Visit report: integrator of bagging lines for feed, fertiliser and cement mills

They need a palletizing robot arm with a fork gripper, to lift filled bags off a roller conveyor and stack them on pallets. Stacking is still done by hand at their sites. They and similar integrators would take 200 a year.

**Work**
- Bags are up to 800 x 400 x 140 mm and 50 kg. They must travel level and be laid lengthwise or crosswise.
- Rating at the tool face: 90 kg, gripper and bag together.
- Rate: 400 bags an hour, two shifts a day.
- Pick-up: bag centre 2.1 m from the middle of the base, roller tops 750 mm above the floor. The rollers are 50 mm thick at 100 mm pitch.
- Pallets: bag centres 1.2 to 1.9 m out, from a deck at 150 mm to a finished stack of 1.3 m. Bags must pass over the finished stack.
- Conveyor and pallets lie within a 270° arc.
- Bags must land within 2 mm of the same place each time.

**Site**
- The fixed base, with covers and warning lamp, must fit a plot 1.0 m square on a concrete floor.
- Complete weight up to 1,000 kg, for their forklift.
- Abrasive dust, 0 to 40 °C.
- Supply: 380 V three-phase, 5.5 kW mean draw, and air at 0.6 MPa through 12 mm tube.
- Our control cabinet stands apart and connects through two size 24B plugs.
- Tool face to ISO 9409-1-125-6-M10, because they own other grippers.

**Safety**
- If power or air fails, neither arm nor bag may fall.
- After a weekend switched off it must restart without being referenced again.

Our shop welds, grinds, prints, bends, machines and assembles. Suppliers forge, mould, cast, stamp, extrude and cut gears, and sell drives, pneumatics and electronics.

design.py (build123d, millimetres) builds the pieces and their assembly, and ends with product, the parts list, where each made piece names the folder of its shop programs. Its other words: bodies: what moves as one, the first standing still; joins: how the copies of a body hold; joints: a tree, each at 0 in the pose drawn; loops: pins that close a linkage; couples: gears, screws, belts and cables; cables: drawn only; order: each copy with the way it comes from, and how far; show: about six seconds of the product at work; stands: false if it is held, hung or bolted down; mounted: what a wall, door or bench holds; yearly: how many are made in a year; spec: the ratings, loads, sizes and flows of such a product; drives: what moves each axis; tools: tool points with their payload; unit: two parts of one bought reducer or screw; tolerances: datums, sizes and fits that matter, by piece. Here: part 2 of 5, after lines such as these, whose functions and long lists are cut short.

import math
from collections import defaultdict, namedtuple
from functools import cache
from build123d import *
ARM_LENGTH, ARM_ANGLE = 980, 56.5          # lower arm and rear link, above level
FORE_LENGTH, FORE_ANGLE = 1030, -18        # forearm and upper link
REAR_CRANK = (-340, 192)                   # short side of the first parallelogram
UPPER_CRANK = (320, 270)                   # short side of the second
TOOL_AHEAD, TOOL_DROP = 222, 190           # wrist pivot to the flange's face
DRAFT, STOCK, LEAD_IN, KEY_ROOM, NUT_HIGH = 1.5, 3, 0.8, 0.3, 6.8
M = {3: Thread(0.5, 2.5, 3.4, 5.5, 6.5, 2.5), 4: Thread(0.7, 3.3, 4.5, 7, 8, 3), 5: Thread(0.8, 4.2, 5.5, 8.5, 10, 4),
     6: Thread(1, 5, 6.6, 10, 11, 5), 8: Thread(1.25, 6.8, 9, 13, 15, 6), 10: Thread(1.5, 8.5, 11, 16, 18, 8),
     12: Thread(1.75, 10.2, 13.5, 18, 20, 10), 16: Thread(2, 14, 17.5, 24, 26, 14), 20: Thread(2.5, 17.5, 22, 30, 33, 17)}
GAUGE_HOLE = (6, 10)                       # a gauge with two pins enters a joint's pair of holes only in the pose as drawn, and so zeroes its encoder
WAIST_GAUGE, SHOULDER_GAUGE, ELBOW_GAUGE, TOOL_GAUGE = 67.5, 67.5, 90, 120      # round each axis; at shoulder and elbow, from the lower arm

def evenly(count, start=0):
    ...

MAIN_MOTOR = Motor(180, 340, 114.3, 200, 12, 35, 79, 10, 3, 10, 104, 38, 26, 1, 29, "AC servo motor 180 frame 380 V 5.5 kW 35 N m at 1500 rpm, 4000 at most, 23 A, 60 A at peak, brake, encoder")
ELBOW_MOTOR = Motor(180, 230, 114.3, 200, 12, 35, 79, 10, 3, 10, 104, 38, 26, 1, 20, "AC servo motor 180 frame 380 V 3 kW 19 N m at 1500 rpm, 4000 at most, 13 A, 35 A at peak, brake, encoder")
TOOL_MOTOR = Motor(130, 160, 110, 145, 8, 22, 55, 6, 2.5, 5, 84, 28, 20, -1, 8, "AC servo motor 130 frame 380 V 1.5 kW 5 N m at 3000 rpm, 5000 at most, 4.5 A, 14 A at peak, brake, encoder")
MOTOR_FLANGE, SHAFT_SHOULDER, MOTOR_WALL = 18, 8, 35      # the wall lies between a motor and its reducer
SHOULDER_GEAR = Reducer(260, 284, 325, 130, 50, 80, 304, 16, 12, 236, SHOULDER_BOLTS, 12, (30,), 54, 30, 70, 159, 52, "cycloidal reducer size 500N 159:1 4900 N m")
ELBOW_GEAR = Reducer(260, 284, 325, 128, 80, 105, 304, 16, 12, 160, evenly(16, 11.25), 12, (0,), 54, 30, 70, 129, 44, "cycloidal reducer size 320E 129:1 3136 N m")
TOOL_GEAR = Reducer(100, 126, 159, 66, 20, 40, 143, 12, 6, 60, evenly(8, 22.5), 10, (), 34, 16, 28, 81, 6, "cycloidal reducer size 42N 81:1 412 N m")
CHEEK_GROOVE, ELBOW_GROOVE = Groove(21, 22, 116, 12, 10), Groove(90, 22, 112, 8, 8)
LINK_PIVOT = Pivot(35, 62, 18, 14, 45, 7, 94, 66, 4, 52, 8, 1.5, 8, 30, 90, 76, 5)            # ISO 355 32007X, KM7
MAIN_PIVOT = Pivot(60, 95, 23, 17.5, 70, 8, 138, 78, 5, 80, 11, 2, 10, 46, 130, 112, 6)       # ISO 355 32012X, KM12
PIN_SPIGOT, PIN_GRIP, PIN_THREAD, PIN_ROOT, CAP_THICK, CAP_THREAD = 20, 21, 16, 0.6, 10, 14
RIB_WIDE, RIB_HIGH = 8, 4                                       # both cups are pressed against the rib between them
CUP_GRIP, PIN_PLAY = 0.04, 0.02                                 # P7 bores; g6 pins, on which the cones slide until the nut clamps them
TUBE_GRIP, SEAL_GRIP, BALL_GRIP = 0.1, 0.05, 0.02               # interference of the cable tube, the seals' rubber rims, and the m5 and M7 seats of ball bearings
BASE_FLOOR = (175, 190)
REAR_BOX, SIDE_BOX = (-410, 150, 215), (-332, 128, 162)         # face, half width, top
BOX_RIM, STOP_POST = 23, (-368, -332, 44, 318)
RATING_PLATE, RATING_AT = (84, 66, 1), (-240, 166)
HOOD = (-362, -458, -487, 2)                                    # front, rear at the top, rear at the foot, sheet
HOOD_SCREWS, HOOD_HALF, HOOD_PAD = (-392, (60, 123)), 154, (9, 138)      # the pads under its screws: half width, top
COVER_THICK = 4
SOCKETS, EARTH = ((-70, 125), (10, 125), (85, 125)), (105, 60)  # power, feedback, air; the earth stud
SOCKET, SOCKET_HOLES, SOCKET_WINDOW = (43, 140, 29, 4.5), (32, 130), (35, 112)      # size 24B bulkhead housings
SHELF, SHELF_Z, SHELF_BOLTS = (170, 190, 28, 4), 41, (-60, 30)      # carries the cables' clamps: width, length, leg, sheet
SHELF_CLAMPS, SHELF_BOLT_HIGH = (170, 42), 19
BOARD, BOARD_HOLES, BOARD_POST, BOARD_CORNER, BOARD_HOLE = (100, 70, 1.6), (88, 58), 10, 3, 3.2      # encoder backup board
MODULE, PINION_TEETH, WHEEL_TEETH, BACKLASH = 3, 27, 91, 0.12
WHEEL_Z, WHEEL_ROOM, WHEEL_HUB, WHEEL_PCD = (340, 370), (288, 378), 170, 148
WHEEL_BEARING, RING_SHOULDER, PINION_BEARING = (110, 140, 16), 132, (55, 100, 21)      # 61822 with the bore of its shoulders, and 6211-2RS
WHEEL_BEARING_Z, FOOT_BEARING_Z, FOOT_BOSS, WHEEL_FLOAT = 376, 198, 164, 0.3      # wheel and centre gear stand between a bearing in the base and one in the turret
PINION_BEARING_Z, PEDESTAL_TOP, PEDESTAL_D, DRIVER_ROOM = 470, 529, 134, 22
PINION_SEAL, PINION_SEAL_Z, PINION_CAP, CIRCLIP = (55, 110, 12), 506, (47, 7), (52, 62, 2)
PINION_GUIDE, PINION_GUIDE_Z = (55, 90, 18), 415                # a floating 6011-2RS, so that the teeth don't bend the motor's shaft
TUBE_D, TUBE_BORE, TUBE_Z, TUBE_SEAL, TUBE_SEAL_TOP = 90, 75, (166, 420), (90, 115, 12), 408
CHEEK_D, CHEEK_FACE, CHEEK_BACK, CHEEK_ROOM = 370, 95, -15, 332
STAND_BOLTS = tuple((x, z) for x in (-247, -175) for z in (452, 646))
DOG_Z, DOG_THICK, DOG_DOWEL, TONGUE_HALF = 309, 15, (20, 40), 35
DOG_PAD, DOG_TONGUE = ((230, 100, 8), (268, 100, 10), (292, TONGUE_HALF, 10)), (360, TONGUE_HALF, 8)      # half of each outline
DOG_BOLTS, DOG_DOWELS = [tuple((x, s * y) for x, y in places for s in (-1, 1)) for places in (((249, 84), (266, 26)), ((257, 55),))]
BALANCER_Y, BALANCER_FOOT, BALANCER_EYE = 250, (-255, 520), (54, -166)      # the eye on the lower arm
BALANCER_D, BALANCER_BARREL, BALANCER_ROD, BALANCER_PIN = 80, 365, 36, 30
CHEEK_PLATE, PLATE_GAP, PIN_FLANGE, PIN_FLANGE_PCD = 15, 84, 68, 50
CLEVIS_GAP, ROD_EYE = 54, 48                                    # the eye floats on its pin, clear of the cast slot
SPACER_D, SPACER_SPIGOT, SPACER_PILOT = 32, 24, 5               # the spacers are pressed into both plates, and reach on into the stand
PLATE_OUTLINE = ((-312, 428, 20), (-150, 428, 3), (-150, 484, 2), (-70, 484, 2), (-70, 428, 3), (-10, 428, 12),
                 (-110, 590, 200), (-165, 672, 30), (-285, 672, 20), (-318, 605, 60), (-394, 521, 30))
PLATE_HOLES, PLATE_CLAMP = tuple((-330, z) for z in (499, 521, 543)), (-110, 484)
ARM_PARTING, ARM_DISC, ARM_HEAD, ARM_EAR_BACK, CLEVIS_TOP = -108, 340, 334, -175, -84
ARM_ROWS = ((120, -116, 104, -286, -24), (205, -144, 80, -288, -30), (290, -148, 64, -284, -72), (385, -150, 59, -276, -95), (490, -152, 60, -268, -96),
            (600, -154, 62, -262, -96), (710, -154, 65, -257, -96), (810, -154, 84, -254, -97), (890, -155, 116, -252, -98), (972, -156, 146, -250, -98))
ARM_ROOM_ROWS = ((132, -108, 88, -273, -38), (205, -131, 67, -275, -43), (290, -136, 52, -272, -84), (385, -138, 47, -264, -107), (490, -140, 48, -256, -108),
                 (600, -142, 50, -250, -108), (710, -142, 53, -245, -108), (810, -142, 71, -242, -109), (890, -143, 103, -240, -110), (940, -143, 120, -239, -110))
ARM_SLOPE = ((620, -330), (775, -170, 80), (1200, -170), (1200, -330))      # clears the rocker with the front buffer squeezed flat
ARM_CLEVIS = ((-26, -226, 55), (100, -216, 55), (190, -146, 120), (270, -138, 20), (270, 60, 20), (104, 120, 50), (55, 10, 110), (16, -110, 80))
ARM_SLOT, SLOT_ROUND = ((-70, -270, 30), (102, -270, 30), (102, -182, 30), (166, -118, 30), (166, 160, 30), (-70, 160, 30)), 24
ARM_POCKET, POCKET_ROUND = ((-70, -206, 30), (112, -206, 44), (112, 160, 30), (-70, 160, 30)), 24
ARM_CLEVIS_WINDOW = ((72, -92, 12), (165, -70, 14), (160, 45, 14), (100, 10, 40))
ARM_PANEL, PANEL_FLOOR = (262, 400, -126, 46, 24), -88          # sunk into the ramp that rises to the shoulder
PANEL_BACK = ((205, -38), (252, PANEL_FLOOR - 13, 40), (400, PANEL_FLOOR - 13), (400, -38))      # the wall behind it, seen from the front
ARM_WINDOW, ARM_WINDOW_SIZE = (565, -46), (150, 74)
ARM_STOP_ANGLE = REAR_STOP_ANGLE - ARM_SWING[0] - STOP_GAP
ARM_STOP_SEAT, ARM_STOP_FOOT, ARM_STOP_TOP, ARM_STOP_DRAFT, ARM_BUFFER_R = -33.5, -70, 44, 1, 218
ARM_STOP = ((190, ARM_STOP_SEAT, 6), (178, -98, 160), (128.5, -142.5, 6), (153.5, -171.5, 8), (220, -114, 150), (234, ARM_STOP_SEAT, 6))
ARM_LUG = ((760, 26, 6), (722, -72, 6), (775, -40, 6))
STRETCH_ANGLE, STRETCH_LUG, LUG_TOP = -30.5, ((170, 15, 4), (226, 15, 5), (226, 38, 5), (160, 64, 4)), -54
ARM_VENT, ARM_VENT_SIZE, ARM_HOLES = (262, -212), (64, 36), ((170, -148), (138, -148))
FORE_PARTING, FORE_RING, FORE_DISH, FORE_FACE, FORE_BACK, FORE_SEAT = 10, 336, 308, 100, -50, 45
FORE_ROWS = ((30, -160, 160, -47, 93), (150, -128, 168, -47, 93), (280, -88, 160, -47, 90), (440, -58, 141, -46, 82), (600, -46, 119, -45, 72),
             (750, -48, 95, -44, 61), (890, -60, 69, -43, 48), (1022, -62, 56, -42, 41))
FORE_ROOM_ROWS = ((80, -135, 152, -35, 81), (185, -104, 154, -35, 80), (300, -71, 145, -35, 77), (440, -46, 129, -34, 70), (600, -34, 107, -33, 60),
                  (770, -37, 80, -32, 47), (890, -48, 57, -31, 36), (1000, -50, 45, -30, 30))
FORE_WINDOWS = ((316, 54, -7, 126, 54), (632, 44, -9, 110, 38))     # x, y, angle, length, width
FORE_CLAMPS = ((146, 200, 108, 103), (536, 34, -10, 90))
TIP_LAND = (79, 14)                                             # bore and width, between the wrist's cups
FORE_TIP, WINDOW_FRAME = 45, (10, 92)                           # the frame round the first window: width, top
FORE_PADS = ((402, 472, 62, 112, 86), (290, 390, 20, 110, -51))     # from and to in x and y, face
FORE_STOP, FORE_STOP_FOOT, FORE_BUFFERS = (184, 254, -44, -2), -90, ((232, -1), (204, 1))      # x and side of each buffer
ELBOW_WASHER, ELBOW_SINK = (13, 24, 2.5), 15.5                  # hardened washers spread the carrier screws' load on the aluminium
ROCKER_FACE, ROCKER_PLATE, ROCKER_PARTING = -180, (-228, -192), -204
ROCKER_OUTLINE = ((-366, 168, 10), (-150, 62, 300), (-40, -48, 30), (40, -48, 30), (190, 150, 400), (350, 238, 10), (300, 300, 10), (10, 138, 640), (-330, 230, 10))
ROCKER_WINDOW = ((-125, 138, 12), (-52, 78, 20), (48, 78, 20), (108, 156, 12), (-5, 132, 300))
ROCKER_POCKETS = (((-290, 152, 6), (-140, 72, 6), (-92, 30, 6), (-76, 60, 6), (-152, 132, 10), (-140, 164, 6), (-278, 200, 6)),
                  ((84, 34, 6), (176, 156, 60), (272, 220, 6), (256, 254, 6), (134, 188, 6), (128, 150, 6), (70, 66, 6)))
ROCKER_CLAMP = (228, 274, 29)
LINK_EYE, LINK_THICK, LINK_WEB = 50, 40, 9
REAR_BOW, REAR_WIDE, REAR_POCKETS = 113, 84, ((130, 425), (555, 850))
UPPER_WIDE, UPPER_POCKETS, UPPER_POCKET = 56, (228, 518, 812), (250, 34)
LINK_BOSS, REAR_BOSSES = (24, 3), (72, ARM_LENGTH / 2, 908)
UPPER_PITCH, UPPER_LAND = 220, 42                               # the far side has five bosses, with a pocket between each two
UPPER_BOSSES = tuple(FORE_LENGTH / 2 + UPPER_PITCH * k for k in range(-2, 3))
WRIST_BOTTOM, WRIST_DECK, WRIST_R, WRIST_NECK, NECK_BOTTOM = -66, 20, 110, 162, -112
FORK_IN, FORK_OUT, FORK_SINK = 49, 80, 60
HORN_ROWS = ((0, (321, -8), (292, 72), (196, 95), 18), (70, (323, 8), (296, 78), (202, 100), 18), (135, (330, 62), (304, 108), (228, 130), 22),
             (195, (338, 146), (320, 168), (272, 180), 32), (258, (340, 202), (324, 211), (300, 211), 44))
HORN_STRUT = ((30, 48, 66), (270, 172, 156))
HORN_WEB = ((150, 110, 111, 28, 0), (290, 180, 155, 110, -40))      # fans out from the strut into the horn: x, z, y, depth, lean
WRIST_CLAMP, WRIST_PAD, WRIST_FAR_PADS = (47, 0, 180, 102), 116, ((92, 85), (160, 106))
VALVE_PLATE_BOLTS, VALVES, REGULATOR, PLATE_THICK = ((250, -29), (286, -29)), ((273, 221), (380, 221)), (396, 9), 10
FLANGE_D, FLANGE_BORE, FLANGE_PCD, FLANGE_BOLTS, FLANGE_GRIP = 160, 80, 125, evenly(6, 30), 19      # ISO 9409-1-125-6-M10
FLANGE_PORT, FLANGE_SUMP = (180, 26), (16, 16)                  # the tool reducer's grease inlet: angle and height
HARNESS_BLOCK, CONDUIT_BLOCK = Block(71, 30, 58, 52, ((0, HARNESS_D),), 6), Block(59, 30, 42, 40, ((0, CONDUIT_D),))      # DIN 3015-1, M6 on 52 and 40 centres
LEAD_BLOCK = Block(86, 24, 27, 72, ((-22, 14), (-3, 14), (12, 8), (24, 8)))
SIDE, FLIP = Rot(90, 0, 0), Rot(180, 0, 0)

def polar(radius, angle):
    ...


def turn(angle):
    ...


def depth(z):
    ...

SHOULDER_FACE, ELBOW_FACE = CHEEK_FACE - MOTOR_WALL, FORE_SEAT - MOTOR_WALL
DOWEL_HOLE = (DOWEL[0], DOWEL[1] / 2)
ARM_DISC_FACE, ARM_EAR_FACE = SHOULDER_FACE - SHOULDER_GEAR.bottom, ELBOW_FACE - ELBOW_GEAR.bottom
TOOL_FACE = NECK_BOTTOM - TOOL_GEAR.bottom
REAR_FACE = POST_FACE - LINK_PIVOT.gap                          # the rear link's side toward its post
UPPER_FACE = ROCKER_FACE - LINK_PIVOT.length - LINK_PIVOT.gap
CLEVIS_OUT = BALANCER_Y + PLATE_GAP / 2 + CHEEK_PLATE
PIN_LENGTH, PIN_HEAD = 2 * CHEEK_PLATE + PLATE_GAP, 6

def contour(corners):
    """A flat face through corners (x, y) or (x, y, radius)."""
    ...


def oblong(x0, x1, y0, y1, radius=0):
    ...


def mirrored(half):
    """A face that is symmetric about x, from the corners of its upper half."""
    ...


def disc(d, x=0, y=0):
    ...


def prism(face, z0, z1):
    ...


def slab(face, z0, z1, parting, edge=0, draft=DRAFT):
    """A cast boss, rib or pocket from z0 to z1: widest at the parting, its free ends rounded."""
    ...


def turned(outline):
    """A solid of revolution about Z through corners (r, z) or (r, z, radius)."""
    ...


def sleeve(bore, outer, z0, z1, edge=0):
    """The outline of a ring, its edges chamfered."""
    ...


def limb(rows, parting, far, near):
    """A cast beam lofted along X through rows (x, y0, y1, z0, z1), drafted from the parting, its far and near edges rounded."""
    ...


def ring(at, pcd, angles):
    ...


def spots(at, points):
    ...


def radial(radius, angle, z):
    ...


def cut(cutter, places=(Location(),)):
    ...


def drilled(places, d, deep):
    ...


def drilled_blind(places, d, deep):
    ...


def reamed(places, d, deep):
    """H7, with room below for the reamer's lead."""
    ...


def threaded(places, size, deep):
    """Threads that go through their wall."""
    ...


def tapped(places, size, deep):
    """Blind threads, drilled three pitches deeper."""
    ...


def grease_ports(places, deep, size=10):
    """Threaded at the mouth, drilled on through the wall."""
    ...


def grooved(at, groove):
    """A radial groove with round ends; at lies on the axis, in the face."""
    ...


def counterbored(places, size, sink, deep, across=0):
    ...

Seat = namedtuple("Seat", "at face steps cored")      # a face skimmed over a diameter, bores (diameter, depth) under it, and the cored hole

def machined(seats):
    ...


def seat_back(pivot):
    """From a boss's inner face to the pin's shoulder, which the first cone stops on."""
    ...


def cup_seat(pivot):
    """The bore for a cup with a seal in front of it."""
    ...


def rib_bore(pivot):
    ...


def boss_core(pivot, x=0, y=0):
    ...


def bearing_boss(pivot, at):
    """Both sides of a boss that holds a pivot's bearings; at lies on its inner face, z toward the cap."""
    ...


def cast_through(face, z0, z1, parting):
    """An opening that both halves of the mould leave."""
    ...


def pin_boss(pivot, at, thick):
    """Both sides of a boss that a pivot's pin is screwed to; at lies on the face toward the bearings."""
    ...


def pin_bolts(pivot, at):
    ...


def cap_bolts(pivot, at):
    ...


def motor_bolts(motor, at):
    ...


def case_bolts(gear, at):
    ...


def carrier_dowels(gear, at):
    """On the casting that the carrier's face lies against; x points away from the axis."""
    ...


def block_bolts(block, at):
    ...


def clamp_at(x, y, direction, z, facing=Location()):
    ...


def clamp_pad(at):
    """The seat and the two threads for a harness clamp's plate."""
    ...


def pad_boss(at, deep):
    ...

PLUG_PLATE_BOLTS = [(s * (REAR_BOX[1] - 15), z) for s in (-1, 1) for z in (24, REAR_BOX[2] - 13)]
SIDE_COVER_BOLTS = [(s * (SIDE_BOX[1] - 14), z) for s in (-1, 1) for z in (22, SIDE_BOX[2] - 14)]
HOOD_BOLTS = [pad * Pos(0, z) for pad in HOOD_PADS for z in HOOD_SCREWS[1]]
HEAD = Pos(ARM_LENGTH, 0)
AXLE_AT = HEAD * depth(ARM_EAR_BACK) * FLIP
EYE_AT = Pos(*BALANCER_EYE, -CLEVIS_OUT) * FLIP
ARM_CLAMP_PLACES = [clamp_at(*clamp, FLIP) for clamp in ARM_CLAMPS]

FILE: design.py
ARM_BUFFER = turn(ARM_STOP_ANGLE) * Pos(ARM_BUFFER_R, ARM_STOP_SEAT, ARM_STOP_FOOT) * Rot(ARM_STOP_DRAFT - 90, 0, 0) * Pos(0, ARM_STOP_FOOT - 19)
ARM_PLUGS = spots(depth(ARM_PARTING - 8) * FLIP, ((-105, -30), (-20, -105)))
HEAD_PLUGS = [HEAD * radial(ARM_HEAD / 2 - 1, angle, ARM_EAR_BACK + 26) for angle in (-60, 60)]
ARM_SEATS = [
    Seat(depth(ARM_DISC_FACE), CHEEK_D + 6, ((SHOULDER_GEAR.body, 54),), SHOULDER_GEAR.body - 12),      # faced out past the cheek's rim, which runs over it
    Seat(HEAD * depth(ARM_EAR_FACE), ARM_HEAD + 2, ((ELBOW_GEAR.body, 28),), ELBOW_GEAR.body - 12),
    Seat(AXLE_AT * depth(-PIN_SPIGOT - PIN_GRIP) * FLIP, 96, (), 0),
    Seat(AXLE_AT, 150, ((MAIN_PIVOT.collar, PIN_SPIGOT),), 0),
    Seat(EYE_AT, 88, ((BALANCER_PIN, PIN_LENGTH + 1),), 0),
    *[clamp_pad(at)[0] for at in ARM_CLAMP_PLACES]]


def rounded_slot(outline, z0, z1, radius):
    with BuildPart() as slot:
        extrude(depth(z0) * contour(outline), amount=z1 - z0)
        fillet(slot.faces().filter_by(Axis.Z).edges(), radius)
    return slot.part


@cache
def arm_room():
    """The hollow of the lower arm, with its windows and the slot for the balancer's rod."""
    with BuildPart() as room:
        add(limb(ARM_ROOM_ROWS, None, 24, 12))
        cut(depth(16) * SIDE * prism(contour(ARM_SLOPE), -300, 300))
        cut(SIDE * prism(contour(PANEL_BACK), -300, 300))
        cut(prism(disc(ARM_DISC + 4), ARM_PARTING - 6, 0))
        cut(prism(disc(ARM_HEAD + 2, ARM_LENGTH), -300, 0))
        add(rounded_slot(ARM_SLOT, -BALANCER_Y - CLEVIS_GAP / 2, -BALANCER_Y + CLEVIS_GAP / 2, SLOT_ROUND))
        with BuildSketch(Plane.XY.offset(-170)):
            with Locations(ARM_WINDOW):
                SlotOverall(*ARM_WINDOW_SIZE)
        extrude(amount=130, both=True, taper=1)
        add(slab(contour(ARM_CLEVIS_WINDOW), -CLEVIS_OUT - 25, -BALANCER_Y, 0))
        add(rounded_slot(ARM_POCKET, PIN_LENGTH - CLEVIS_OUT, ARM_PARTING - 12, POCKET_ROUND))
        add(SIDE * prism(oblong(-70, BALANCER_EYE[0] - 6, PIN_LENGTH - CLEVIS_OUT + 1, ARM_PARTING - 13, POCKET_ROUND), 170, 250))      # ends the wall round the nose
        cut(prism(oblong(ARM_WINDOW[0] - 95, ARM_WINDOW[0] + 95, -200, 100), -182, -174))        # a web ties the walls between the windows
        with BuildSketch(Plane.XZ.offset(120), mode=Mode.PRIVATE) as vent:
            with Locations(ARM_VENT):
                SlotOverall(*ARM_VENT_SIZE)
        add(extrude(vent.sketch, amount=60, mode=Mode.PRIVATE) & arm_skin())
    return room.part


@cache
def arm_skin():
    with BuildPart() as arm:
        add(limb(ARM_ROWS, ARM_PARTING, 34, 8))
        cut(SIDE * prism(contour(ARM_SLOPE), -300, 300))
        add(slab(disc(ARM_DISC), ARM_PARTING - 8, ARM_DISC_FACE + STOCK, ARM_PARTING, 4))
        add(slab(disc(ARM_HEAD, ARM_LENGTH), ARM_EAR_BACK + 2, ARM_EAR_FACE + 2, ARM_PARTING, 4))
        add(slab(disc(144, ARM_LENGTH), ARM_EAR_BACK - STOCK, ARM_EAR_BACK + 10, 0))
        add(slab(contour(ARM_CLEVIS), -CLEVIS_OUT + 2, CLEVIS_TOP, ARM_PARTING, 10))
        add(slab(disc(84, *BALANCER_EYE), -CLEVIS_OUT - STOCK, -CLEVIS_OUT + 10, 0))
        add(turn(ARM_STOP_ANGLE) * slab(contour(ARM_STOP), ARM_STOP_FOOT, ARM_STOP_TOP, ARM_PARTING, 4, ARM_STOP_DRAFT))
        add(slab(contour(ARM_LUG), -104, LUG_TOP, ARM_PARTING, 3, 1))
        add(HEAD * turn(STRETCH_ANGLE) * slab(contour(((140, 12, 4), (229, 12, 6), (229, 40, 6), (130, 80, 4))), -140, ARM_EAR_FACE - 1, ARM_PARTING, 2, 1))
        add(HEAD * turn(STRETCH_ANGLE) * slab(contour(STRETCH_LUG), -104, LUG_TOP, ARM_PARTING, 2, 1))
        add([pad_boss(at, 24) for at in ARM_CLAMP_PLACES])
        cut(slab(oblong(*ARM_PANEL), PANEL_FLOOR, 0, 0, 16))
        cut(slab(oblong(204, 222, -28, 28, 7), 14, 50, 50, 3), [turn(-13)])
        cut(slab(contour(((757, -4, 3), (738, -52, 3), (764, -36, 3))), -74, -50, 0, 1.5))
        cut(slab(disc(SHOULDER_GEAR.body - 8), -100, ARM_DISC_FACE + 10, 0, 6))           # grease room
    return arm.part


def arm_head_room():
    """Behind the elbow's reducer, with a boss for the axle's screws."""
    boss, floor, wall = ARM_EAR_BACK + PIN_SPIGOT + PIN_GRIP + STOCK, ARM_EAR_BACK + 18, ELBOW_GEAR.body / 2 - 5
    return HEAD * turned(((0, boss), (44, boss), (50, floor, 6), (wall + 14, floor, 8), (wall + 14, ARM_EAR_FACE - 48, 8), (wall, ARM_EAR_FACE - 38, 4),
                          (wall, ARM_EAR_FACE + 30), (0, ARM_EAR_FACE + 30)))


def make_lower_arm():
    with BuildPart() as arm:
        add(arm_skin())
        cut(arm_room())
        cut(arm_head_room())
        machined(ARM_SEATS)
        tapped(case_bolts(SHOULDER_GEAR, depth(ARM_DISC_FACE)), SHOULDER_GEAR.case_bolt, 28)
        tapped(case_bolts(ELBOW_GEAR, HEAD * depth(ARM_EAR_FACE)), ELBOW_GEAR.case_bolt, 28)
        drilled(pin_bolts(MAIN_PIVOT, AXLE_AT), M[MAIN_PIVOT.bolt].clear, PIN_GRIP + 1)
        tapped(ring(EYE_AT, PIN_FLANGE_PCD, evenly(3)), 6, 14)
        tapped([place for at in ARM_CLAMP_PLACES for place in clamp_pad(at)[1]], 8, 14)
        tapped([ARM_BUFFER] + spots(depth(CLEVIS_TOP), ARM_HOLES), 8, 14)
        reamed([radial(ARM_DISC / 2 - 1, SHOULDER_GAUGE, -45), HEAD * radial(ARM_HEAD / 2, ELBOW_GAUGE, -114)], *GAUGE_HOLE)
        threaded(ARM_PLUGS + HEAD_PLUGS, 10, 18)
    return arm.part


# ================================================================ forearm
TIP = Pos(FORE_LENGTH, 0)
FORE_BUFFER_PLACES = [Pos(x, FORE_STOP[3 if side > 0 else 2], FORE_BACK + 10) * Rot(-side * (90 + DRAFT), 0, 0) * Pos(0, side * 31) for x, side in FORE_BUFFERS]
FORE_CLAMP_PLACES = [clamp_at(*clamp) for clamp in FORE_CLAMPS]
FORE_PLUG = Pos(*polar(ELBOW_GROOVE.end, ELBOW_GROOVE.angle), FORE_SEAT)
TIP_STEPS, TIP_CORE = (cup_seat(MAIN_PIVOT), (rib_bore(MAIN_PIVOT), FORE_TIP - TIP_LAND[1] / 2)), TIP_LAND[0] - 2 * STOCK - 1
FORE_SEATS = [
    Seat(depth(FORE_SEAT), 264, ((ELBOW_MOTOR.spigot, 5), (68, 15), (58, MOTOR_WALL + STOCK + 1)), 0),
    Seat(depth(ELBOW_FACE - 5) * FLIP, ELBOW_GEAR.body + 4, ((ELBOW_GEAR.carrier, 5),), 0),
    Seat(TIP * depth(FORE_TIP), MAIN_PIVOT.boss + 4, (*TIP_STEPS, (TIP_LAND[0], FORE_TIP + TIP_LAND[1])), TIP_CORE - 2),
    Seat(TIP * depth(-FORE_TIP) * FLIP, MAIN_PIVOT.boss + 4, TIP_STEPS, TIP_CORE - 2),
    *[clamp_pad(at)[0] for at in FORE_CLAMP_PLACES]]


@cache
def forearm_room():
    with BuildPart() as room:
        add(limb(FORE_ROOM_ROWS, None, 10, 12))
        cut(prism(disc(FORE_RING - 2), -100, 200))
        cut(prism(disc(MAIN_PIVOT.boss - 8, FORE_LENGTH), -100, 200))
        for x, y, angle, length, width in FORE_WINDOWS:
            add(Pos(x, y) * turn(angle) * slab(oblong(-length / 2, length / 2, -width / 2, width / 2, 16), 20, 120, 0, 0, 1))
    return room.part


@cache
def forearm_skin():
    with BuildPart() as fore:
        add(limb(FORE_ROWS, FORE_PARTING, 14, 20))
        add(slab(disc(FORE_RING), FORE_BACK, FORE_FACE, FORE_PARTING, 5))
        add(slab(disc(MAIN_PIVOT.boss, FORE_LENGTH), -FORE_TIP - STOCK, FORE_TIP + STOCK, FORE_PARTING))
        add([pad_boss(at, 24) for at in FORE_CLAMP_PLACES])
        add(slab(oblong(*FORE_STOP, 5), FORE_STOP_FOOT, FORE_BACK + 10, FORE_PARTING, 2))
        for *outline, face in FORE_PADS:
            add(slab(oblong(*outline, 6), *sorted((face, face - math.copysign(10, face))), FORE_PARTING, 1.5))
        (x, y, angle, length, width), (rim, top) = FORE_WINDOWS[0], WINDOW_FRAME
        add(Pos(x, y) * turn(angle) * slab(oblong(-length / 2 - rim, length / 2 + rim, -width / 2 - rim, width / 2 + rim, 14), top - 12, top, FORE_PARTING, 1.5))
        cut(turned(((0, FORE_SEAT + 2), (124, FORE_SEAT + 2), (128, FORE_SEAT - 1), (FORE_DISH / 2 - 3, FORE_SEAT - 1, 16), (FORE_DISH / 2, FORE_FACE + 10),
                    (0, FORE_FACE + 10))))
        cut(slab(disc(FORE_DISH - 6), FORE_BACK - 5, ELBOW_FACE - 5 - STOCK, -100, 8))
        cut(slab(disc(TIP_CORE, FORE_LENGTH), FORE_PARTING, 60, 100))
        cut(slab(disc(TIP_CORE, FORE_LENGTH), -60, FORE_PARTING, -100))
    return fore.part


def make_forearm():
    with BuildPart() as fore:
        add(forearm_skin())
        cut(forearm_room())
        machined(FORE_SEATS)
        counterbored(ring(depth(FORE_SEAT), ELBOW_GEAR.pcd, ELBOW_GEAR.angles), ELBOW_GEAR.bolt, ELBOW_SINK, MOTOR_WALL + 1, across=ELBOW_WASHER[1] + 2)
        reamed(carrier_dowels(ELBOW_GEAR, depth(ELBOW_FACE)), *DOWEL_HOLE)
        reamed([radial(FORE_RING / 2 - 0.5, ARM_ANGLE - FORE_ANGLE + ELBOW_GAUGE, -30)], *GAUGE_HOLE)
        threaded([Pos(820, 14, 55)], 8, 14)
        grooved(depth(ELBOW_FACE) * turn(ELBOW_GROOVE.angle) * FLIP, ELBOW_GROOVE)
        grease_ports([FORE_PLUG], MOTOR_WALL + 0.5)
        tapped(motor_bolts(ELBOW_MOTOR, depth(FORE_SEAT)), ELBOW_MOTOR.bolt, 22)
        tapped([place for at in FORE_CLAMP_PLACES for place in clamp_pad(at)[1]] + FORE_BUFFER_PLACES, 8, 14)
    return fore.part


# ================================================================ rocker and links
ROCKER_HUB = depth(ROCKER_FACE) * FLIP
ROCKER_REAR = Pos(*REAR_CRANK, ROCKER_FACE)
ROCKER_UPPER = Pos(*UPPER_CRANK, ROCKER_FACE - LINK_PIVOT.length)
ROCKER_CLAMP_AT = Pos(*ROCKER_CLAMP[:2], sum(ROCKER_PLATE) / 2) * turn(ROCKER_CLAMP[2]) * Rot(-90, 0, 0)
ROCKER_SEATS = [*bearing_boss(MAIN_PIVOT, ROCKER_HUB), *bearing_boss(LINK_PIVOT, ROCKER_UPPER), *pin_boss(LINK_PIVOT, ROCKER_REAR, LINK_PIVOT.length),
                Seat(ROCKER_CLAMP_AT, 92, (), 0)]


@cache
def rocker_casting():
    with BuildPart() as rocker:
        add(slab(contour(ROCKER_OUTLINE), *ROCKER_PLATE, ROCKER_PARTING, 5))
        add(slab(disc(MAIN_PIVOT.boss), ROCKER_FACE - MAIN_PIVOT.length - STOCK, ROCKER_FACE + STOCK, ROCKER_PARTING))
        for at in (REAR_CRANK, UPPER_CRANK):
            add(slab(disc(LINK_PIVOT.boss, *at), ROCKER_FACE - LINK_PIVOT.length - STOCK, ROCKER_FACE + STOCK, ROCKER_PARTING))
        add(Pos(*ROCKER_CLAMP[:2]) * turn(ROCKER_CLAMP[2]) * slab(oblong(-40, 40, -30, 2, 5), ROCKER_PLATE[0] + 2, ROCKER_PLATE[1] - 2, ROCKER_PARTING))
        for window in (contour(ROCKER_WINDOW), boss_core(MAIN_PIVOT), boss_core(LINK_PIVOT, *UPPER_CRANK)):
            cast_through(window, ROCKER_FACE - MAIN_PIVOT.length, ROCKER_FACE, ROCKER_PARTING)
        for pocket in ROCKER_POCKETS:
            cut(slab(contour(pocket), ROCKER_PLATE[0] - 2, ROCKER_PARTING - 1, -400, 3))
    return rocker.part


def make_rocker():
    with BuildPart() as rocker:
        add(rocker_casting())
        machined(ROCKER_SEATS)
        tapped(cap_bolts(MAIN_PIVOT, ROCKER_SEATS[0].at), MAIN_PIVOT.cap_bolt, CAP_THREAD)
        tapped(cap_bolts(LINK_PIVOT, ROCKER_SEATS[2].at), LINK_PIVOT.cap_bolt, CAP_THREAD)
        drilled(pin_bolts(LINK_PIVOT, ROCKER_REAR), M[LINK_PIVOT.bolt].clear, PIN_GRIP + 1)
        tapped(block_bolts(HARNESS_BLOCK, ROCKER_CLAMP_AT), 6, 12)
    return rocker.part


REAR_FOOT, REAR_TOP = depth(REAR_FACE), Pos(ARM_LENGTH, 0, REAR_FACE - LINK_EYE)
REAR_SEATS = [*bearing_boss(LINK_PIVOT, REAR_TOP), *pin_boss(LINK_PIVOT, REAR_FOOT, LINK_EYE)]
REAR_PARTING = REAR_FACE - LINK_EYE / 2


def bow(x, out=0):
    """A point of the rear link's centre arc, moved outward by out."""
    radius = ((ARM_LENGTH / 2) ** 2 + REAR_BOW ** 2) / (2 * REAR_BOW)
    across, up = polar(radius + out, math.degrees(math.acos((x - ARM_LENGTH / 2) / radius)))
    return ARM_LENGTH / 2 + across, up + REAR_BOW - radius

@cache
def rear_link_casting():
    middle, half = REAR_PARTING, LINK_THICK / 2
    with BuildSketch() as beam:
        SlotArc(Edge.make_three_point_arc(bow(0), bow(ARM_LENGTH / 2), bow(ARM_LENGTH)), REAR_WIDE)
    with BuildPart() as link:
        add(slab(beam.face(), middle - half, middle + half, middle, 4))
        add([slab(disc(LINK_BOSS[0], *bow(x)), middle, middle + half + LINK_BOSS[1], middle, 1.5) for x in REAR_BOSSES])
        add(slab(disc(LINK_PIVOT.boss), REAR_FACE - LINK_EYE - STOCK, REAR_FACE + STOCK, middle))
        add(slab(disc(LINK_PIVOT.boss, ARM_LENGTH), REAR_FACE - LINK_EYE - STOCK, REAR_FACE - LINK_EYE + LINK_PIVOT.length + STOCK, middle))
        cast_through(boss_core(LINK_PIVOT, ARM_LENGTH), REAR_FACE - LINK_EYE, REAR_FACE - LINK_EYE + LINK_PIVOT.length, middle)
        for x0, x1 in REAR_POCKETS:
            with BuildSketch(mode=Mode.PRIVATE) as pocket:
                SlotArc(Edge.make_three_point_arc(bow(x0, 1), bow((x0 + x1) / 2, 1), bow(x1, 1)), REAR_WIDE - 28)
            cut(slab(pocket.face(), middle + LINK_WEB / 2, middle + half + 1, 0, 5))
            cut(slab(pocket.face(), middle - half - 1, middle - LINK_WEB / 2, -400, 5))
    return link.part


def make_rear_link():
    with BuildPart() as link:
        add(rear_link_casting())
        machined(REAR_SEATS)
        tapped(cap_bolts(LINK_PIVOT, REAR_SEATS[0].at), LINK_PIVOT.cap_bolt, CAP_THREAD)
        drilled(pin_bolts(LINK_PIVOT, REAR_FOOT), M[LINK_PIVOT.bolt].clear, PIN_GRIP + 1)
        tapped([Pos(*bow(x), REAR_PARTING + LINK_THICK / 2 + LINK_BOSS[1]) for x in REAR_BOSSES], 8, 14)
    return link.part


UPPER_ENDS = [Pos(x, 0, UPPER_FACE) for x in (0, FORE_LENGTH)]
UPPER_SEATS = [seat for at in UPPER_ENDS for seat in pin_boss(LINK_PIVOT, at, LINK_EYE)]
UPPER_PARTING = UPPER_FACE - LINK_EYE / 2


@cache
def upper_link_casting():
    middle, half, side, end = UPPER_PARTING, LINK_THICK / 2, UPPER_WIDE / 2, LINK_PIVOT.boss / 2 - 4
    top = ((0, end), (85, side, 200), (FORE_LENGTH - 85, side, 200), (FORE_LENGTH, end))
    with BuildPart() as link:
        add(slab(mirrored(top), middle - half, middle + half, middle, 4))
        add([slab(disc(LINK_BOSS[0], x), middle - half - LINK_BOSS[1], middle, middle, 1.5) for x in UPPER_BOSSES])
        for x in (0, FORE_LENGTH):
            add(slab(disc(LINK_PIVOT.boss, x), UPPER_FACE - LINK_EYE - STOCK, UPPER_FACE + STOCK, middle))
        for x in UPPER_POCKETS:
            pocket = oblong(x - UPPER_POCKET[0] / 2, x + UPPER_POCKET[0] / 2, -UPPER_POCKET[1] / 2, UPPER_POCKET[1] / 2, 14)
            cut(slab(pocket, middle + LINK_WEB / 2, middle + half + 1, 0, 5))
        for x in UPPER_BOSSES[:-1]:
            pocket = oblong(x + UPPER_LAND / 2, x + UPPER_PITCH - UPPER_LAND / 2, -UPPER_POCKET[1] / 2, UPPER_POCKET[1] / 2, 14)
            cut(slab(pocket, middle - half - 1, middle - LINK_WEB / 2, -400, 5))
    return link.part


def make_upper_link():
    with BuildPart() as link:
        add(upper_link_casting())
        machined(UPPER_SEATS)
        drilled([place for at in UPPER_ENDS for place in pin_bolts(LINK_PIVOT, at)], M[LINK_PIVOT.bolt].clear, PIN_GRIP + 1)
    return link.part


# ================================================================ wrist housing
TOOL_AXIS = Pos(TOOL_AHEAD, 0)
HORN_PIVOT = SIDE * ROCKER_UPPER
FORK_NEAR, FORK_FAR = SIDE * depth(FORK_OUT), SIDE * depth(-FORK_OUT) * FLIP
WRIST_CLAMP_AT, VALVE_AT = SIDE * clamp_at(*WRIST_CLAMP), SIDE * depth(WRIST_PAD)
WRIST_PLUGS = [TOOL_AXIS * radial(WRIST_NECK / 2, angle, -78) for angle in (0, 90)]
FAR_PADS = [Pos(x, y, -24) * Rot(-90, 0, 0) for x, y in WRIST_FAR_PADS]
WRIST_SEATS = [
    *bearing_boss(LINK_PIVOT, HORN_PIVOT),
    Seat(FORK_NEAR, MAIN_PIVOT.boss + 2, ((MAIN_PIVOT.outer, FORK_OUT - FORK_SINK), (MAIN_PIVOT.collar, FORK_OUT - FORK_IN + 2)), 0),
    Seat(FORK_FAR, MAIN_PIVOT.boss + 2, ((MAIN_PIVOT.collar, FORK_OUT - FORK_IN + 2),), 0),
    Seat(TOOL_AXIS * depth(WRIST_DECK), 172, ((TOOL_MOTOR.spigot, 5), (47, 15), (40, 34)), 0),
    Seat(TOOL_AXIS * depth(NECK_BOTTOM) * FLIP, WRIST_NECK + 4, ((TOOL_GEAR.body, 28),), TOOL_GEAR.body - 10),
    clamp_pad(WRIST_CLAMP_AT)[0], Seat(VALVE_AT * Pos(268, -29), 78, (), 0)]


@cache
def wrist_casting():
    x, y = UPPER_CRANK
    with BuildPart() as wrist:
        # body and neck round the tool axis
        plan = contour(((0, -FORK_OUT + 3, 12), (100, -FORK_OUT + 1, 150), (TOOL_AHEAD - 30, -WRIST_R, 100), (TOOL_AHEAD + WRIST_R, -WRIST_R, 100),
                        (TOOL_AHEAD + WRIST_R, WRIST_R, 100), (TOOL_AHEAD - 30, WRIST_R, 100), (100, FORK_OUT - 1, 150), (0, FORK_OUT - 3, 12)))
        add(slab(plan, WRIST_BOTTOM, WRIST_DECK - 2, -20, 8))
        add(TOOL_AXIS * turned(((0, NECK_BOTTOM - STOCK), (WRIST_NECK / 2, NECK_BOTTOM - STOCK), (WRIST_NECK / 2, WRIST_BOTTOM - 4, 8), (WRIST_NECK / 2 + 14, WRIST_BOTTOM + 6),
                                (84, WRIST_DECK - 8), (84, WRIST_DECK + STOCK), (0, WRIST_DECK + STOCK))))
        add(SIDE * slab(disc(MAIN_PIVOT.boss), -FORK_OUT - STOCK, FORK_OUT + STOCK, 0, 0, 1))
        # horn, and the strut that ties it to the fork
        for z, *arc, thick in HORN_ROWS:
            with BuildSketch(Plane.XY.offset(z)):
                SlotArc(Edge.make_three_point_arc(*arc), thick)
        loft()
        add(SIDE * slab(disc(LINK_PIVOT.boss, x, y), ROCKER_FACE - LINK_PIVOT.length - STOCK, ROCKER_FACE + STOCK, 0))
        for strut_x, strut_z, strut_y in HORN_STRUT:
            with BuildSketch(Plane.YZ.offset(strut_x)):
                with Locations((strut_y, strut_z)):
                    RectangleRounded(20, 34, 6)
        loft()
        for web_x, web_z, web_y, deep, lean in HORN_WEB:
            with BuildSketch(Plane.YZ.offset(web_x)):
                with Locations((web_y, web_z)):
                    RectangleRounded(16, deep, 6, rotation=lean)
        loft()
        cut(slab(disc(LINK_PIVOT.boss + 10, x, y), ROCKER_FACE + STOCK + 1, ROCKER_FACE + 80, 0), [SIDE])
        cut(prism(boss_core(LINK_PIVOT, x, y), ROCKER_FACE - LINK_PIVOT.length - 10, ROCKER_FACE + 10), [SIDE])
        add(pad_boss(WRIST_CLAMP_AT, 30))
        add(VALVE_AT * slab(oblong(234, 302, -46, -12, 15), -50, STOCK, -50))
        add([at * slab(oblong(-10, 10, -24, 24, 9), -16, 0, -16, 1.5) for at in FAR_PADS])
        cut(SIDE * prism(contour(((-90, -90), (82, -90), (82, 0, 30), (130, 90), (-90, 90))), -FORK_IN, FORK_IN))
        # grease room, and a pocket behind the fork
        cut(turned(((0, -130), (TOOL_GEAR.body / 2 - 5, -130), (TOOL_GEAR.body / 2 - 5, -72, 20), (92, -48, 8), (92, -10, 10), (0, -10))), [TOOL_AXIS])
        cut(prism(oblong(60, 160, -62, 62, 10), -50, 4) - TOOL_AXIS * prism(disc(212), -60, 10))
    return wrist.part


def make_wrist_housing():
    with BuildPart() as wrist:
        add(wrist_casting())
        machined(WRIST_SEATS)
        tapped(cap_bolts(LINK_PIVOT, WRIST_SEATS[0].at), LINK_PIVOT.cap_bolt, CAP_THREAD)
        tapped(cap_bolts(MAIN_PIVOT, FORK_NEAR) + cap_bolts(MAIN_PIVOT, FORK_FAR), MAIN_PIVOT.cap_bolt, CAP_THREAD)
        tapped(motor_bolts(TOOL_MOTOR, TOOL_AXIS * depth(WRIST_DECK)), TOOL_MOTOR.bolt, 20)
        tapped(case_bolts(TOOL_GEAR, TOOL_AXIS * depth(NECK_BOTTOM) * FLIP), TOOL_GEAR.case_bolt, 18)
        tapped(clamp_pad(WRIST_CLAMP_AT)[1], 8, 14)
        tapped(spots(VALVE_AT, VALVE_PLATE_BOLTS), 8, 18)
        grease_ports(WRIST_PLUGS, 26)
        tapped([at * Pos(0, s * 12) for at in FAR_PADS for s in (-1, 1)], 6, 10)
        reamed([TOOL_AXIS * radial(WRIST_NECK / 2, TOOL_GAUGE, NECK_BOTTOM + 12)], *GAUGE_HOLE)
    return wrist.part


# ================================================================ pivots: pins
def stack_top(pivot):
    return seat_back(pivot) + 2 * pivot.wide + RIB_WIDE


def pin_outline(pivot):
    """From the inner face of the bearing boss. The collar locates in its bore and carries the seal; the thread takes a KM lock nut."""
    collar, journal = (pivot.collar - PIN_PLAY) / 2, (pivot.journal - PIN_PLAY) / 2
    foot, top = -pivot.gap - PIN_SPIGOT, stack_top(pivot) + pivot.nut_high + 0.5
    return ((0, foot), (collar - 1, foot), (collar, foot + 1), (collar, seat_back(pivot) - 1), (collar - 1, seat_back(pivot)), (journal, seat_back(pivot), PIN_ROOT),
            (journal, top - 1.5), (journal - 1.5, top), (0, top))


def relief(pivot, top):
    """The groove that the nut's thread runs out in: diameter, from, to."""
    return pivot.journal - 2 * pivot.pitch, top - 4.15, top


def pivot_pin(pivot):
    d, z0, z1 = relief(pivot, stack_top(pivot) - 0.5)
    with BuildPart() as pin:
        add(turned(pin_outline(pivot)))
        cut(turned(sleeve(d, pivot.journal + 2, z0, z1)))
        tapped(ring(depth(-pivot.gap - PIN_SPIGOT) * FLIP, pivot.pcd, evenly(6)), pivot.bolt, PIN_THREAD)
    return pin.part


def make_link_pin():
    return pivot_pin(LINK_PIVOT)


def make_rocker_axle():
    return pivot_pin(MAIN_PIVOT)


def cap_outline(pivot, spigot):
    """From the boss's face. The spigot centres the cap."""
    outer, inner, rim = pivot.outer / 2 - 0.06, pivot.nut / 2 + 2, pivot.cap / 2
    return ((0, CAP_THICK), (0, 1), (inner, 1), (inner, 0.5 - spigot), (inner + 0.5, -spigot), (outer - 0.8, -spigot), (outer, 0.8 - spigot), (outer, 0), (rim, 0),
            (rim, CAP_THICK - 2), (rim - 2, CAP_THICK))


def cap_spigot(pivot):
    return pivot.length - stack_top(pivot)


def pivot_cap(pivot):
    with BuildPart() as cap:
        add(turned(cap_outline(pivot, cap_spigot(pivot))))
        counterbored(cap_bolts(pivot, depth(CAP_THICK)), pivot.cap_bolt, pivot.cap_bolt, CAP_THICK + 0.5)
    return cap.part


def make_link_cap():
    return pivot_cap(LINK_PIVOT)


def make_main_cap():
    return pivot_cap(MAIN_PIVOT)


def spacer_outline(pivot, stock=0):
    """Between the cones. It is turned long, and ground to the gap measured between its own pair less 0.03, which sets the preload."""
    return sleeve(pivot.journal + 0.2, pivot.journal + 8, -stock, RIB_WIDE + stock, 0.5 + stock)


def make_link_cone_spacer():
    return turned(spacer_outline(LINK_PIVOT))


def make_rocker_cone_spacer():
    return turned(spacer_outline(MAIN_PIVOT))


CONE_FACE, WRIST_NUT_Z = FORE_TIP - seat_back(MAIN_PIVOT), FORK_SINK + 2
WRIST_PIN_TOP, WRIST_SPACER_HALF = WRIST_NUT_Z + MAIN_PIVOT.nut_high + 1, CONE_FACE - MAIN_PIVOT.wide
WRIST_COLLAR, WRIST_JOURNAL = (MAIN_PIVOT.collar - PIN_PLAY) / 2, (MAIN_PIVOT.journal - PIN_PLAY) / 2
WRIST_PIN = ((0, -FORK_OUT - CAP_THICK), (MAIN_PIVOT.cap / 2 - 2, -FORK_OUT - CAP_THICK), (MAIN_PIVOT.cap / 2, 2 - FORK_OUT - CAP_THICK), (MAIN_PIVOT.cap / 2, -FORK_OUT),
             (WRIST_COLLAR, -FORK_OUT), (WRIST_COLLAR, -CONE_FACE - 1), (WRIST_COLLAR - 1, -CONE_FACE), (WRIST_JOURNAL, -CONE_FACE, PIN_ROOT),
             (WRIST_JOURNAL, WRIST_PIN_TOP - 1.5), (WRIST_JOURNAL - 1.5, WRIST_PIN_TOP), (0, WRIST_PIN_TOP))
WRIST_SLEEVE = sleeve(MAIN_PIVOT.journal + 0.04, MAIN_PIVOT.collar - 0.04, CONE_FACE, WRIST_NUT_Z, 0.8)


def wrist_spacer_outline(stock=0):
    """Ground to length like the others. Its collar passes through a fitted cup and rests in the forearm's land, which keeps it in line until the pin comes."""
    bore, hub, collar, half, edge = MAIN_PIVOT.journal / 2 + 0.1, MAIN_PIVOT.journal / 2 + 4, TIP_LAND[0] / 2 - 0.5, WRIST_SPACER_HALF + stock, 0.5 + stock
    return ((bore + edge, -half), (hub, -half), (hub, -5), (collar - 0.5, -5), (collar, -4.5), (collar, 4.5), (collar - 0.5, 5), (hub, 5), (hub, half), (bore + edge, half),
            (bore, half - edge), (bore, edge - half))


def make_wrist_cone_spacer():
    return turned(wrist_spacer_outline())


def make_wrist_pin():
    d, z0, z1 = relief(MAIN_PIVOT, WRIST_NUT_Z - 0.5)
    with BuildPart() as pin:
        add(turned(WRIST_PIN))
        cut(turned(sleeve(d, MAIN_PIVOT.journal + 2, z0, z1)))
        counterbored(cap_bolts(MAIN_PIVOT, depth(-FORK_OUT - CAP_THICK) * FLIP), MAIN_PIVOT.cap_bolt, MAIN_PIVOT.cap_bolt, CAP_THICK + 0.5)
    return pin.part


def make_wrist_sleeve():
    return turned(WRIST_SLEEVE)


EYE_PIN = ((0, -PIN_LENGTH), (BALANCER_PIN / 2 - 1.5, -PIN_LENGTH), (BALANCER_PIN / 2 - 0.02, 2 - PIN_LENGTH), (BALANCER_PIN / 2 - 0.02, 0), (PIN_FLANGE / 2, 0),
           (PIN_FLANGE / 2, PIN_HEAD - 1), (PIN_FLANGE / 2 - 1, PIN_HEAD), (0, PIN_HEAD))
SPACER_TIGHT, SPACER_FREE, SPACER_ENDS = SPACER_SPIGOT / 2 + 0.02, SPACER_SPIGOT / 2 - 0.03, (0.5 - CHEEK_PLATE - SPACER_PILOT, PLATE_GAP + CHEEK_PLATE - 3)
PLATE_SPACER = ((M[16].clear / 2 + 0.5, SPACER_ENDS[0]), (SPACER_FREE - 0.5, SPACER_ENDS[0]), (SPACER_FREE, SPACER_ENDS[0] + 0.5), (SPACER_FREE, 1 - CHEEK_PLATE),
                (SPACER_TIGHT, 2 - CHEEK_PLATE), (SPACER_TIGHT, 0), (SPACER_D / 2 - 0.5, 0), (SPACER_D / 2, 0.5), (SPACER_D / 2, PLATE_GAP - 0.5), (SPACER_D / 2 - 0.5, PLATE_GAP),
                (SPACER_TIGHT, PLATE_GAP), (SPACER_TIGHT, SPACER_ENDS[1] - 0.8), (SPACER_TIGHT - 0.8, SPACER_ENDS[1]), (M[16].clear / 2 + 0.5, SPACER_ENDS[1]),
                (M[16].clear / 2, SPACER_ENDS[1] - 0.5), (M[16].clear / 2, SPACER_ENDS[0] + 0.5))


def make_balancer_pin():
    with BuildPart() as pin:
        add(turned(EYE_PIN))
        drilled(ring(depth(PIN_HEAD), PIN_FLANGE_PCD, evenly(3)), M[6].clear, PIN_HEAD + 0.5)
    return pin.part


def make_plate_spacer():
    return turned(PLATE_SPACER)


# ================================================================ waist drive
# The shop grinds no flanks, so both gears are cut from steel that is already hardened and tempered, and hobbed last, on their ground seats;
# the flanks bear 390 MPa at rated torque and 610 at the peak, of 720 that the steel bears for good
def gear_face(teeth):
    """Involute teeth of 20 degrees, the first on +x."""
    pitch, pressure = MODULE * teeth / 2, math.radians(20)
    base, root, tip = pitch * math.cos(pressure), pitch - 1.25 * MODULE, pitch + MODULE

    def half(radius):
        angle = math.acos(min(base / radius, 1))
        return math.degrees((math.pi * MODULE / 2 - BACKLASH) / (2 * pitch) + math.tan(pressure) - pressure - math.tan(angle) + angle)

    start, edges = max(base, root), []
    for centre in evenly(teeth):
        flanks = [[polar(r, centre + side * half(r)) for r in (start, (start + tip) / 2, tip)] for side in (-1, 1)]
        gap = [polar(root, centre + a) for a in (half(root), 180 / teeth, 360 / teeth - half(root))]
        edges += [Edge.make_three_point_arc(*flanks[0]), Edge.make_three_point_arc(flanks[0][2], polar(tip, centre), flanks[1][2]),
                  Edge.make_three_point_arc(*flanks[1][::-1]), Edge.make_three_point_arc(*gap)]
        if base > root:
            edges += [Edge.make_line(polar(root, centre - half(root)), flanks[0][0]), Edge.make_line(flanks[1][0], gap[0])]
    return Face(Wire(edges))


HUB_TOP = WHEEL_Z[0] + 6
WHEEL_TIP, PINION_TIP = MODULE * (WHEEL_TEETH + 2) / 2, MODULE * (PINION_TEETH + 2) / 2
WHEEL_END = WHEEL_BEARING_Z + WHEEL_BEARING[2] - 1
WHEEL_JOURNAL, PINION_JOURNAL = (WHEEL_BEARING[0] + BALL_GRIP) / 2, (PINION_BEARING[0] + BALL_GRIP) / 2
WHEEL = ((WHEEL_HUB / 2 + 0.8, WHEEL_Z[0]), (WHEEL_TIP, WHEEL_Z[0]), (WHEEL_TIP, WHEEL_Z[1]), (60, WHEEL_Z[1]), (60, WHEEL_BEARING_Z), (WHEEL_JOURNAL, WHEEL_BEARING_Z),
         (WHEEL_JOURNAL, WHEEL_END - 1), (WHEEL_JOURNAL - 1, WHEEL_END), (49, WHEEL_END), (49, HUB_TOP), (WHEEL_HUB / 2, HUB_TOP), (WHEEL_HUB / 2, WHEEL_Z[0] + 0.8))
PINION_TOP, PINION_FOOT, PINION_SEAT = PEDESTAL_TOP - SHAFT_SHOULDER - 1, WHEEL_Z[0] - 1, PEDESTAL_TOP - MAIN_MOTOR.reach - 1
PINION_SHAFT = ((PINION_CAP[0] / 2, PINION_FOOT), (PINION_TIP, PINION_FOOT), (PINION_TIP, WHEEL_Z[1] + 2), (33, WHEEL_Z[1] + 2), (33, PINION_GUIDE_Z),
                (PINION_JOURNAL, PINION_GUIDE_Z), (PINION_JOURNAL, PINION_TOP - 2), (PINION_JOURNAL - 1, PINION_TOP), (MAIN_MOTOR.shaft / 2 + 0.8, PINION_TOP),
                (MAIN_MOTOR.shaft / 2, PINION_TOP - 0.8), (MAIN_MOTOR.shaft / 2, PINION_SEAT), (PINION_CAP[0] / 2, PINION_SEAT))
CLIP_Z = PINION_BEARING_Z + PINION_BEARING[2]
CLIP_GROOVE = (CIRCLIP[0], CLIP_Z, CLIP_Z + CIRCLIP[2] + 0.15)      # DIN 471
PINION_SPACER = sleeve(PINION_GUIDE[0] + 0.2, PINION_GUIDE[0] + 9, PINION_GUIDE_Z + PINION_GUIDE[2], PINION_BEARING_Z, 0.5)
TUBE = ((TUBE_BORE / 2 + 2, TUBE_Z[0]), (TUBE_D / 2 - 1, TUBE_Z[0]), ((TUBE_D + TUBE_GRIP) / 2, TUBE_Z[0] + 2), ((TUBE_D + TUBE_GRIP) / 2, BASE_FLOOR[1]), (47, BASE_FLOOR[1]),
        (47, BASE_FLOOR[1] + 6),
        (TUBE_D / 2, BASE_FLOOR[1] + 6), (TUBE_D / 2, TUBE_Z[1] - 3), (TUBE_D / 2 - 1.5, TUBE_Z[1]), (TUBE_BORE / 2 + 2, TUBE_Z[1]), (TUBE_BORE / 2, TUBE_Z[1] - 2),
        (TUBE_BORE / 2, TUBE_Z[0] + 2))


def keyway(shaft, wide, high, z0, z1):
    return prism(oblong(0, shaft / 2 + high + KEY_ROOM, -wide / 2, wide / 2), z0, z1)


def make_waist_wheel():
    with BuildPart() as wheel:
        add(turned(WHEEL))
        cut(prism(disc(2 * WHEEL_TIP + 10), WHEEL_Z[0] - 1, WHEEL_Z[1] + 1) - prism(disc(240), WHEEL_Z[0] - 1, WHEEL_Z[1] + 1))
        add(prism(gear_face(WHEEL_TEETH) - disc(230), *WHEEL_Z))
        counterbored(ring(depth(WHEEL_Z[1]), WHEEL_PCD, evenly(8)), 8, 11, WHEEL_Z[1] - HUB_TOP + 1)
    return wheel.part


def make_waist_pinion():
    with BuildPart() as pinion:
        add(turned(PINION_SHAFT))
        cut(turned(sleeve(66, 100, PINION_FOOT - 1, WHEEL_Z[1] + 3)))
        cut(turned(sleeve(CLIP_GROOVE[0], CIRCLIP[1], *CLIP_GROOVE[1:])))
        add(prism(gear_face(PINION_TEETH) - disc(60), PINION_FOOT, WHEEL_Z[1] + 2))
        cut(keyway(MAIN_MOTOR.shaft, MAIN_MOTOR.key, MAIN_MOTOR.key_high, PINION_SEAT - 1, PINION_TOP + 1))
    return pinion.part


def make_pinion_spacer():
    return turned(PINION_SPACER)


def make_cable_tube():
    return turned(TUBE)


FLANGE_HIGH = TOOL_DROP + TOOL_FACE
FLANGE = ((FLANGE_BORE / 2 + 0.8, 0), (FLANGE_D / 2 - 1, 0), (FLANGE_D / 2, 1), (FLANGE_D / 2, FLANGE_HIGH + 2), (FLANGE_D / 2 - 1, FLANGE_HIGH + 3),
          (TOOL_GEAR.carrier / 2 + 0.8, FLANGE_HIGH + 3),
          (TOOL_GEAR.carrier / 2, FLANGE_HIGH + 2.2), (TOOL_GEAR.carrier / 2, FLANGE_HIGH), (0, FLANGE_HIGH), (0, 10), (FLANGE_BORE / 2, 10), (FLANGE_BORE / 2, 0.8))
DOWEL_AT, FLANGE_NIPPLE = (FLANGE_PCD / 2, 0), radial(FLANGE_D / 2, *FLANGE_PORT)


def make_tool_flange():
    with BuildPart() as flange:
        add(turned(FLANGE))
        counterbored(ring(FLIP, TOOL_GEAR.pcd, TOOL_GEAR.angles), TOOL_GEAR.bolt, FLANGE_HIGH - FLANGE_GRIP, FLANGE_HIGH + 1)
        tapped(ring(FLIP, FLANGE_PCD, FLANGE_BOLTS), 10, 20)
        reamed([Pos(*DOWEL_AT) * FLIP], *DOWEL_HOLE)
        reamed([radial(FLANGE_D / 2, TOOL_GAUGE, FLANGE_HIGH / 2)], *GAUGE_HOLE)
        drilled_blind([depth(FLANGE_HIGH)], *FLANGE_SUMP)
        grease_ports([FLANGE_NIPPLE], (FLANGE_D - FLANGE_SUMP[0]) / 2 + 2, 8)
    return flange.part


# ================================================================ sheet and plate
def plate(face, thick, *holes):
    """A flat piece on z = 0 with through holes (kind, size, points)."""
    with BuildPart() as flat:
        extrude(face, amount=thick, dir=(0, 0, 1))
        for kind, size, points in holes:
            kind(spots(depth(thick), points), size, thick + 1)
    return flat.part


def angle_section(foot, leg, thick, radius):
    """An L with its outer corner at the origin: the foot along +x, the leg along +y."""
    return contour(((0, 0, radius + thick), (foot, 0), (foot, thick), (thick, thick, radius), (thick, leg), (0, leg)))


def make_balancer_plate():
    x, z = BALANCER_FOOT
    pin_bolts = [(x + dx, z + dz) for dx, dz in (polar(PIN_FLANGE_PCD / 2, a) for a in evenly(3))]
    with BuildPart() as cheek:
        add(plate(contour(PLATE_OUTLINE), CHEEK_PLATE, (threaded, 6, pin_bolts), (threaded, 8, PLATE_HOLES)))
        bores = [(BALANCER_FOOT, BALANCER_PIN)] + [(at, SPACER_SPIGOT) for at in STAND_BOLTS]
        machined([Seat(Pos(*at, CHEEK_PLATE), 0, ((d, CHEEK_PLATE + 0.5),), 0) for at, d in bores])
        tapped(block_bolts(HARNESS_BLOCK, Pos(*PLATE_CLAMP, CHEEK_PLATE / 2) * Rot(90, 0, 0)), 6, 12)
    return cheek.part


def make_waist_dog():
    return plate(mirrored((*DOG_PAD, DOG_TONGUE)), DOG_THICK, (drilled, M[12].clear, DOG_BOLTS), (reamed, DOG_DOWEL[0], DOG_DOWELS))


def make_rating_plate():
    wide, high, thick = RATING_PLATE
    return plate(oblong(-wide / 2, wide / 2, -high / 2, high / 2, 5), thick)


def make_side_cover():
    return plate(oblong(4 - SIDE_BOX[1], SIDE_BOX[1] - 4, 12, SIDE_BOX[2] - 4, 5), COVER_THICK, (drilled, M[6].clear, SIDE_COVER_BOLTS))


BOARD_POSTS = [(s * BOARD_HOLES[0] / 2, t * BOARD_HOLES[1] / 2) for s in (-1, 1) for t in (-1, 1)]
SOCKET_CORNERS = [(s * SOCKET_HOLES[0] / 2, t * SOCKET_HOLES[1] / 2) for s in (-1, 1) for t in (-1, 1)]
SOCKET_BOLTS = [(x + dx, z + dz) for x, z in SOCKETS[:2] for dx, dz in SOCKET_CORNERS]


def make_plug_plate():
    with BuildPart() as flat:
        add(plate(oblong(6 - REAR_BOX[1], REAR_BOX[1] - 6, 14, REAR_BOX[2] - 5, 6), COVER_THICK, (drilled, M[6].clear, PLUG_PLATE_BOLTS), (threaded, 4, SOCKET_BOLTS),
                  (drilled, 20.5, SOCKETS[2:]), (drilled, M[8].clear, [EARTH]), (threaded, 6, [(-y, SHELF_Z + SHELF_BOLT_HIGH) for y in SHELF_BOLTS])))
        with BuildSketch():
            with Locations(*SOCKETS[:2]):
                RectangleRounded(*SOCKET_WINDOW, 3)
        extrude(amount=COVER_THICK, mode=Mode.SUBTRACT)
    return flat.part


SHELF_HOLES = [Pos(SHELF[3], y, SHELF_BOLT_HIGH) * Rot(0, 90, 0) for y in SHELF_BOLTS]
SHELF_HARNESS, SHELF_LEADS = [Pos(SHELF_CLAMPS[0], s * SHELF_CLAMPS[1], SHELF[3]) * turn(-90) for s in (1, -1)]


def make_cable_shelf():
    wide, foot, leg, thick = SHELF
    with BuildPart() as shelf:
        extrude(Plane.XZ.offset(-wide / 2) * angle_section(foot, leg, thick, thick), amount=wide)
        drilled(SHELF_HOLES, M[6].clear, thick + 1)
        threaded(block_bolts(HARNESS_BLOCK, SHELF_HARNESS) + block_bolts(LEAD_BLOCK, SHELF_LEADS), 6, thick + 1)
    return shelf.part


HOOD_TOP, HOOD_FOOT, HOOD_BEND, HOOD_NOTCH = REAR_BOX[2] + 3, 12, 3, (-414, STOP_POST[2] + 8)
HOOD_FOLD, HOOD_SHOULDER, HOOD_LEAN, HOOD_BACK = HOOD[1] + 5, HOOD_TOP - 8, 8, (HOOD_HALF - 4, 20)      # the drip lip: half its width, its length


def make_hood():
    """A roof over the plugs, open at the back so that they go on and off with it in place."""
    front, rear_top, rear_foot, thick = HOOD
    outer, inner, top = HOOD_HALF + thick, HOOD_HALF, HOOD_TOP + thick
    with BuildPart() as hood:
        section = contour(((-outer, HOOD_FOOT), (-inner, HOOD_FOOT), (-inner, HOOD_TOP, HOOD_BEND), (inner, HOOD_TOP, HOOD_BEND), (inner, HOOD_FOOT), (outer, HOOD_FOOT),
                           (outer, top, HOOD_BEND + thick), (-outer, top, HOOD_BEND + thick)))
        extrude(Plane.YZ.offset(rear_foot) * section, amount=front - rear_foot)
        cut(SIDE * prism(contour(((rear_foot, HOOD_FOOT), (rear_top, HOOD_SHOULDER), (HOOD_FOLD, HOOD_SHOULDER), (HOOD_FOLD, top + 1), (rear_foot - 1, top + 1),
                                  (rear_foot - 1, HOOD_FOOT))), -outer - 1, outer + 1))
        with BuildSketch(SIDE * depth(-HOOD_BACK[0]) * Pos(HOOD_FOLD, HOOD_TOP - HOOD_BEND)) as back:
            with BuildLine():
                bends = [CenterArc((0, 0), radius, 90, 90 - HOOD_LEAN) for radius in (HOOD_BEND, HOOD_BEND + thick)]
                down = Vector(*polar(HOOD_BACK[1], 270 - HOOD_LEAN))
                Line(bends[0] @ 0, bends[1] @ 0)
                Polyline(bends[0] @ 1, bends[0] @ 1 + down, bends[1] @ 1 + down, bends[1] @ 1)
            make_face()
        extrude(amount=2 * HOOD_BACK[0], dir=(0, -1, 0))
        cut(prism(oblong(HOOD_NOTCH[0], front + 1, -HOOD_NOTCH[1], HOOD_NOTCH[1]), HOOD_TOP - 1, top + 1))
        drilled([place * depth(thick) for place in HOOD_BOLTS], M[6].clear, thick + 1)
    return hood.part


BEACON_BRACKET, BRACKET_Z = (60, 30, 4), 6        # width, leg, sheet
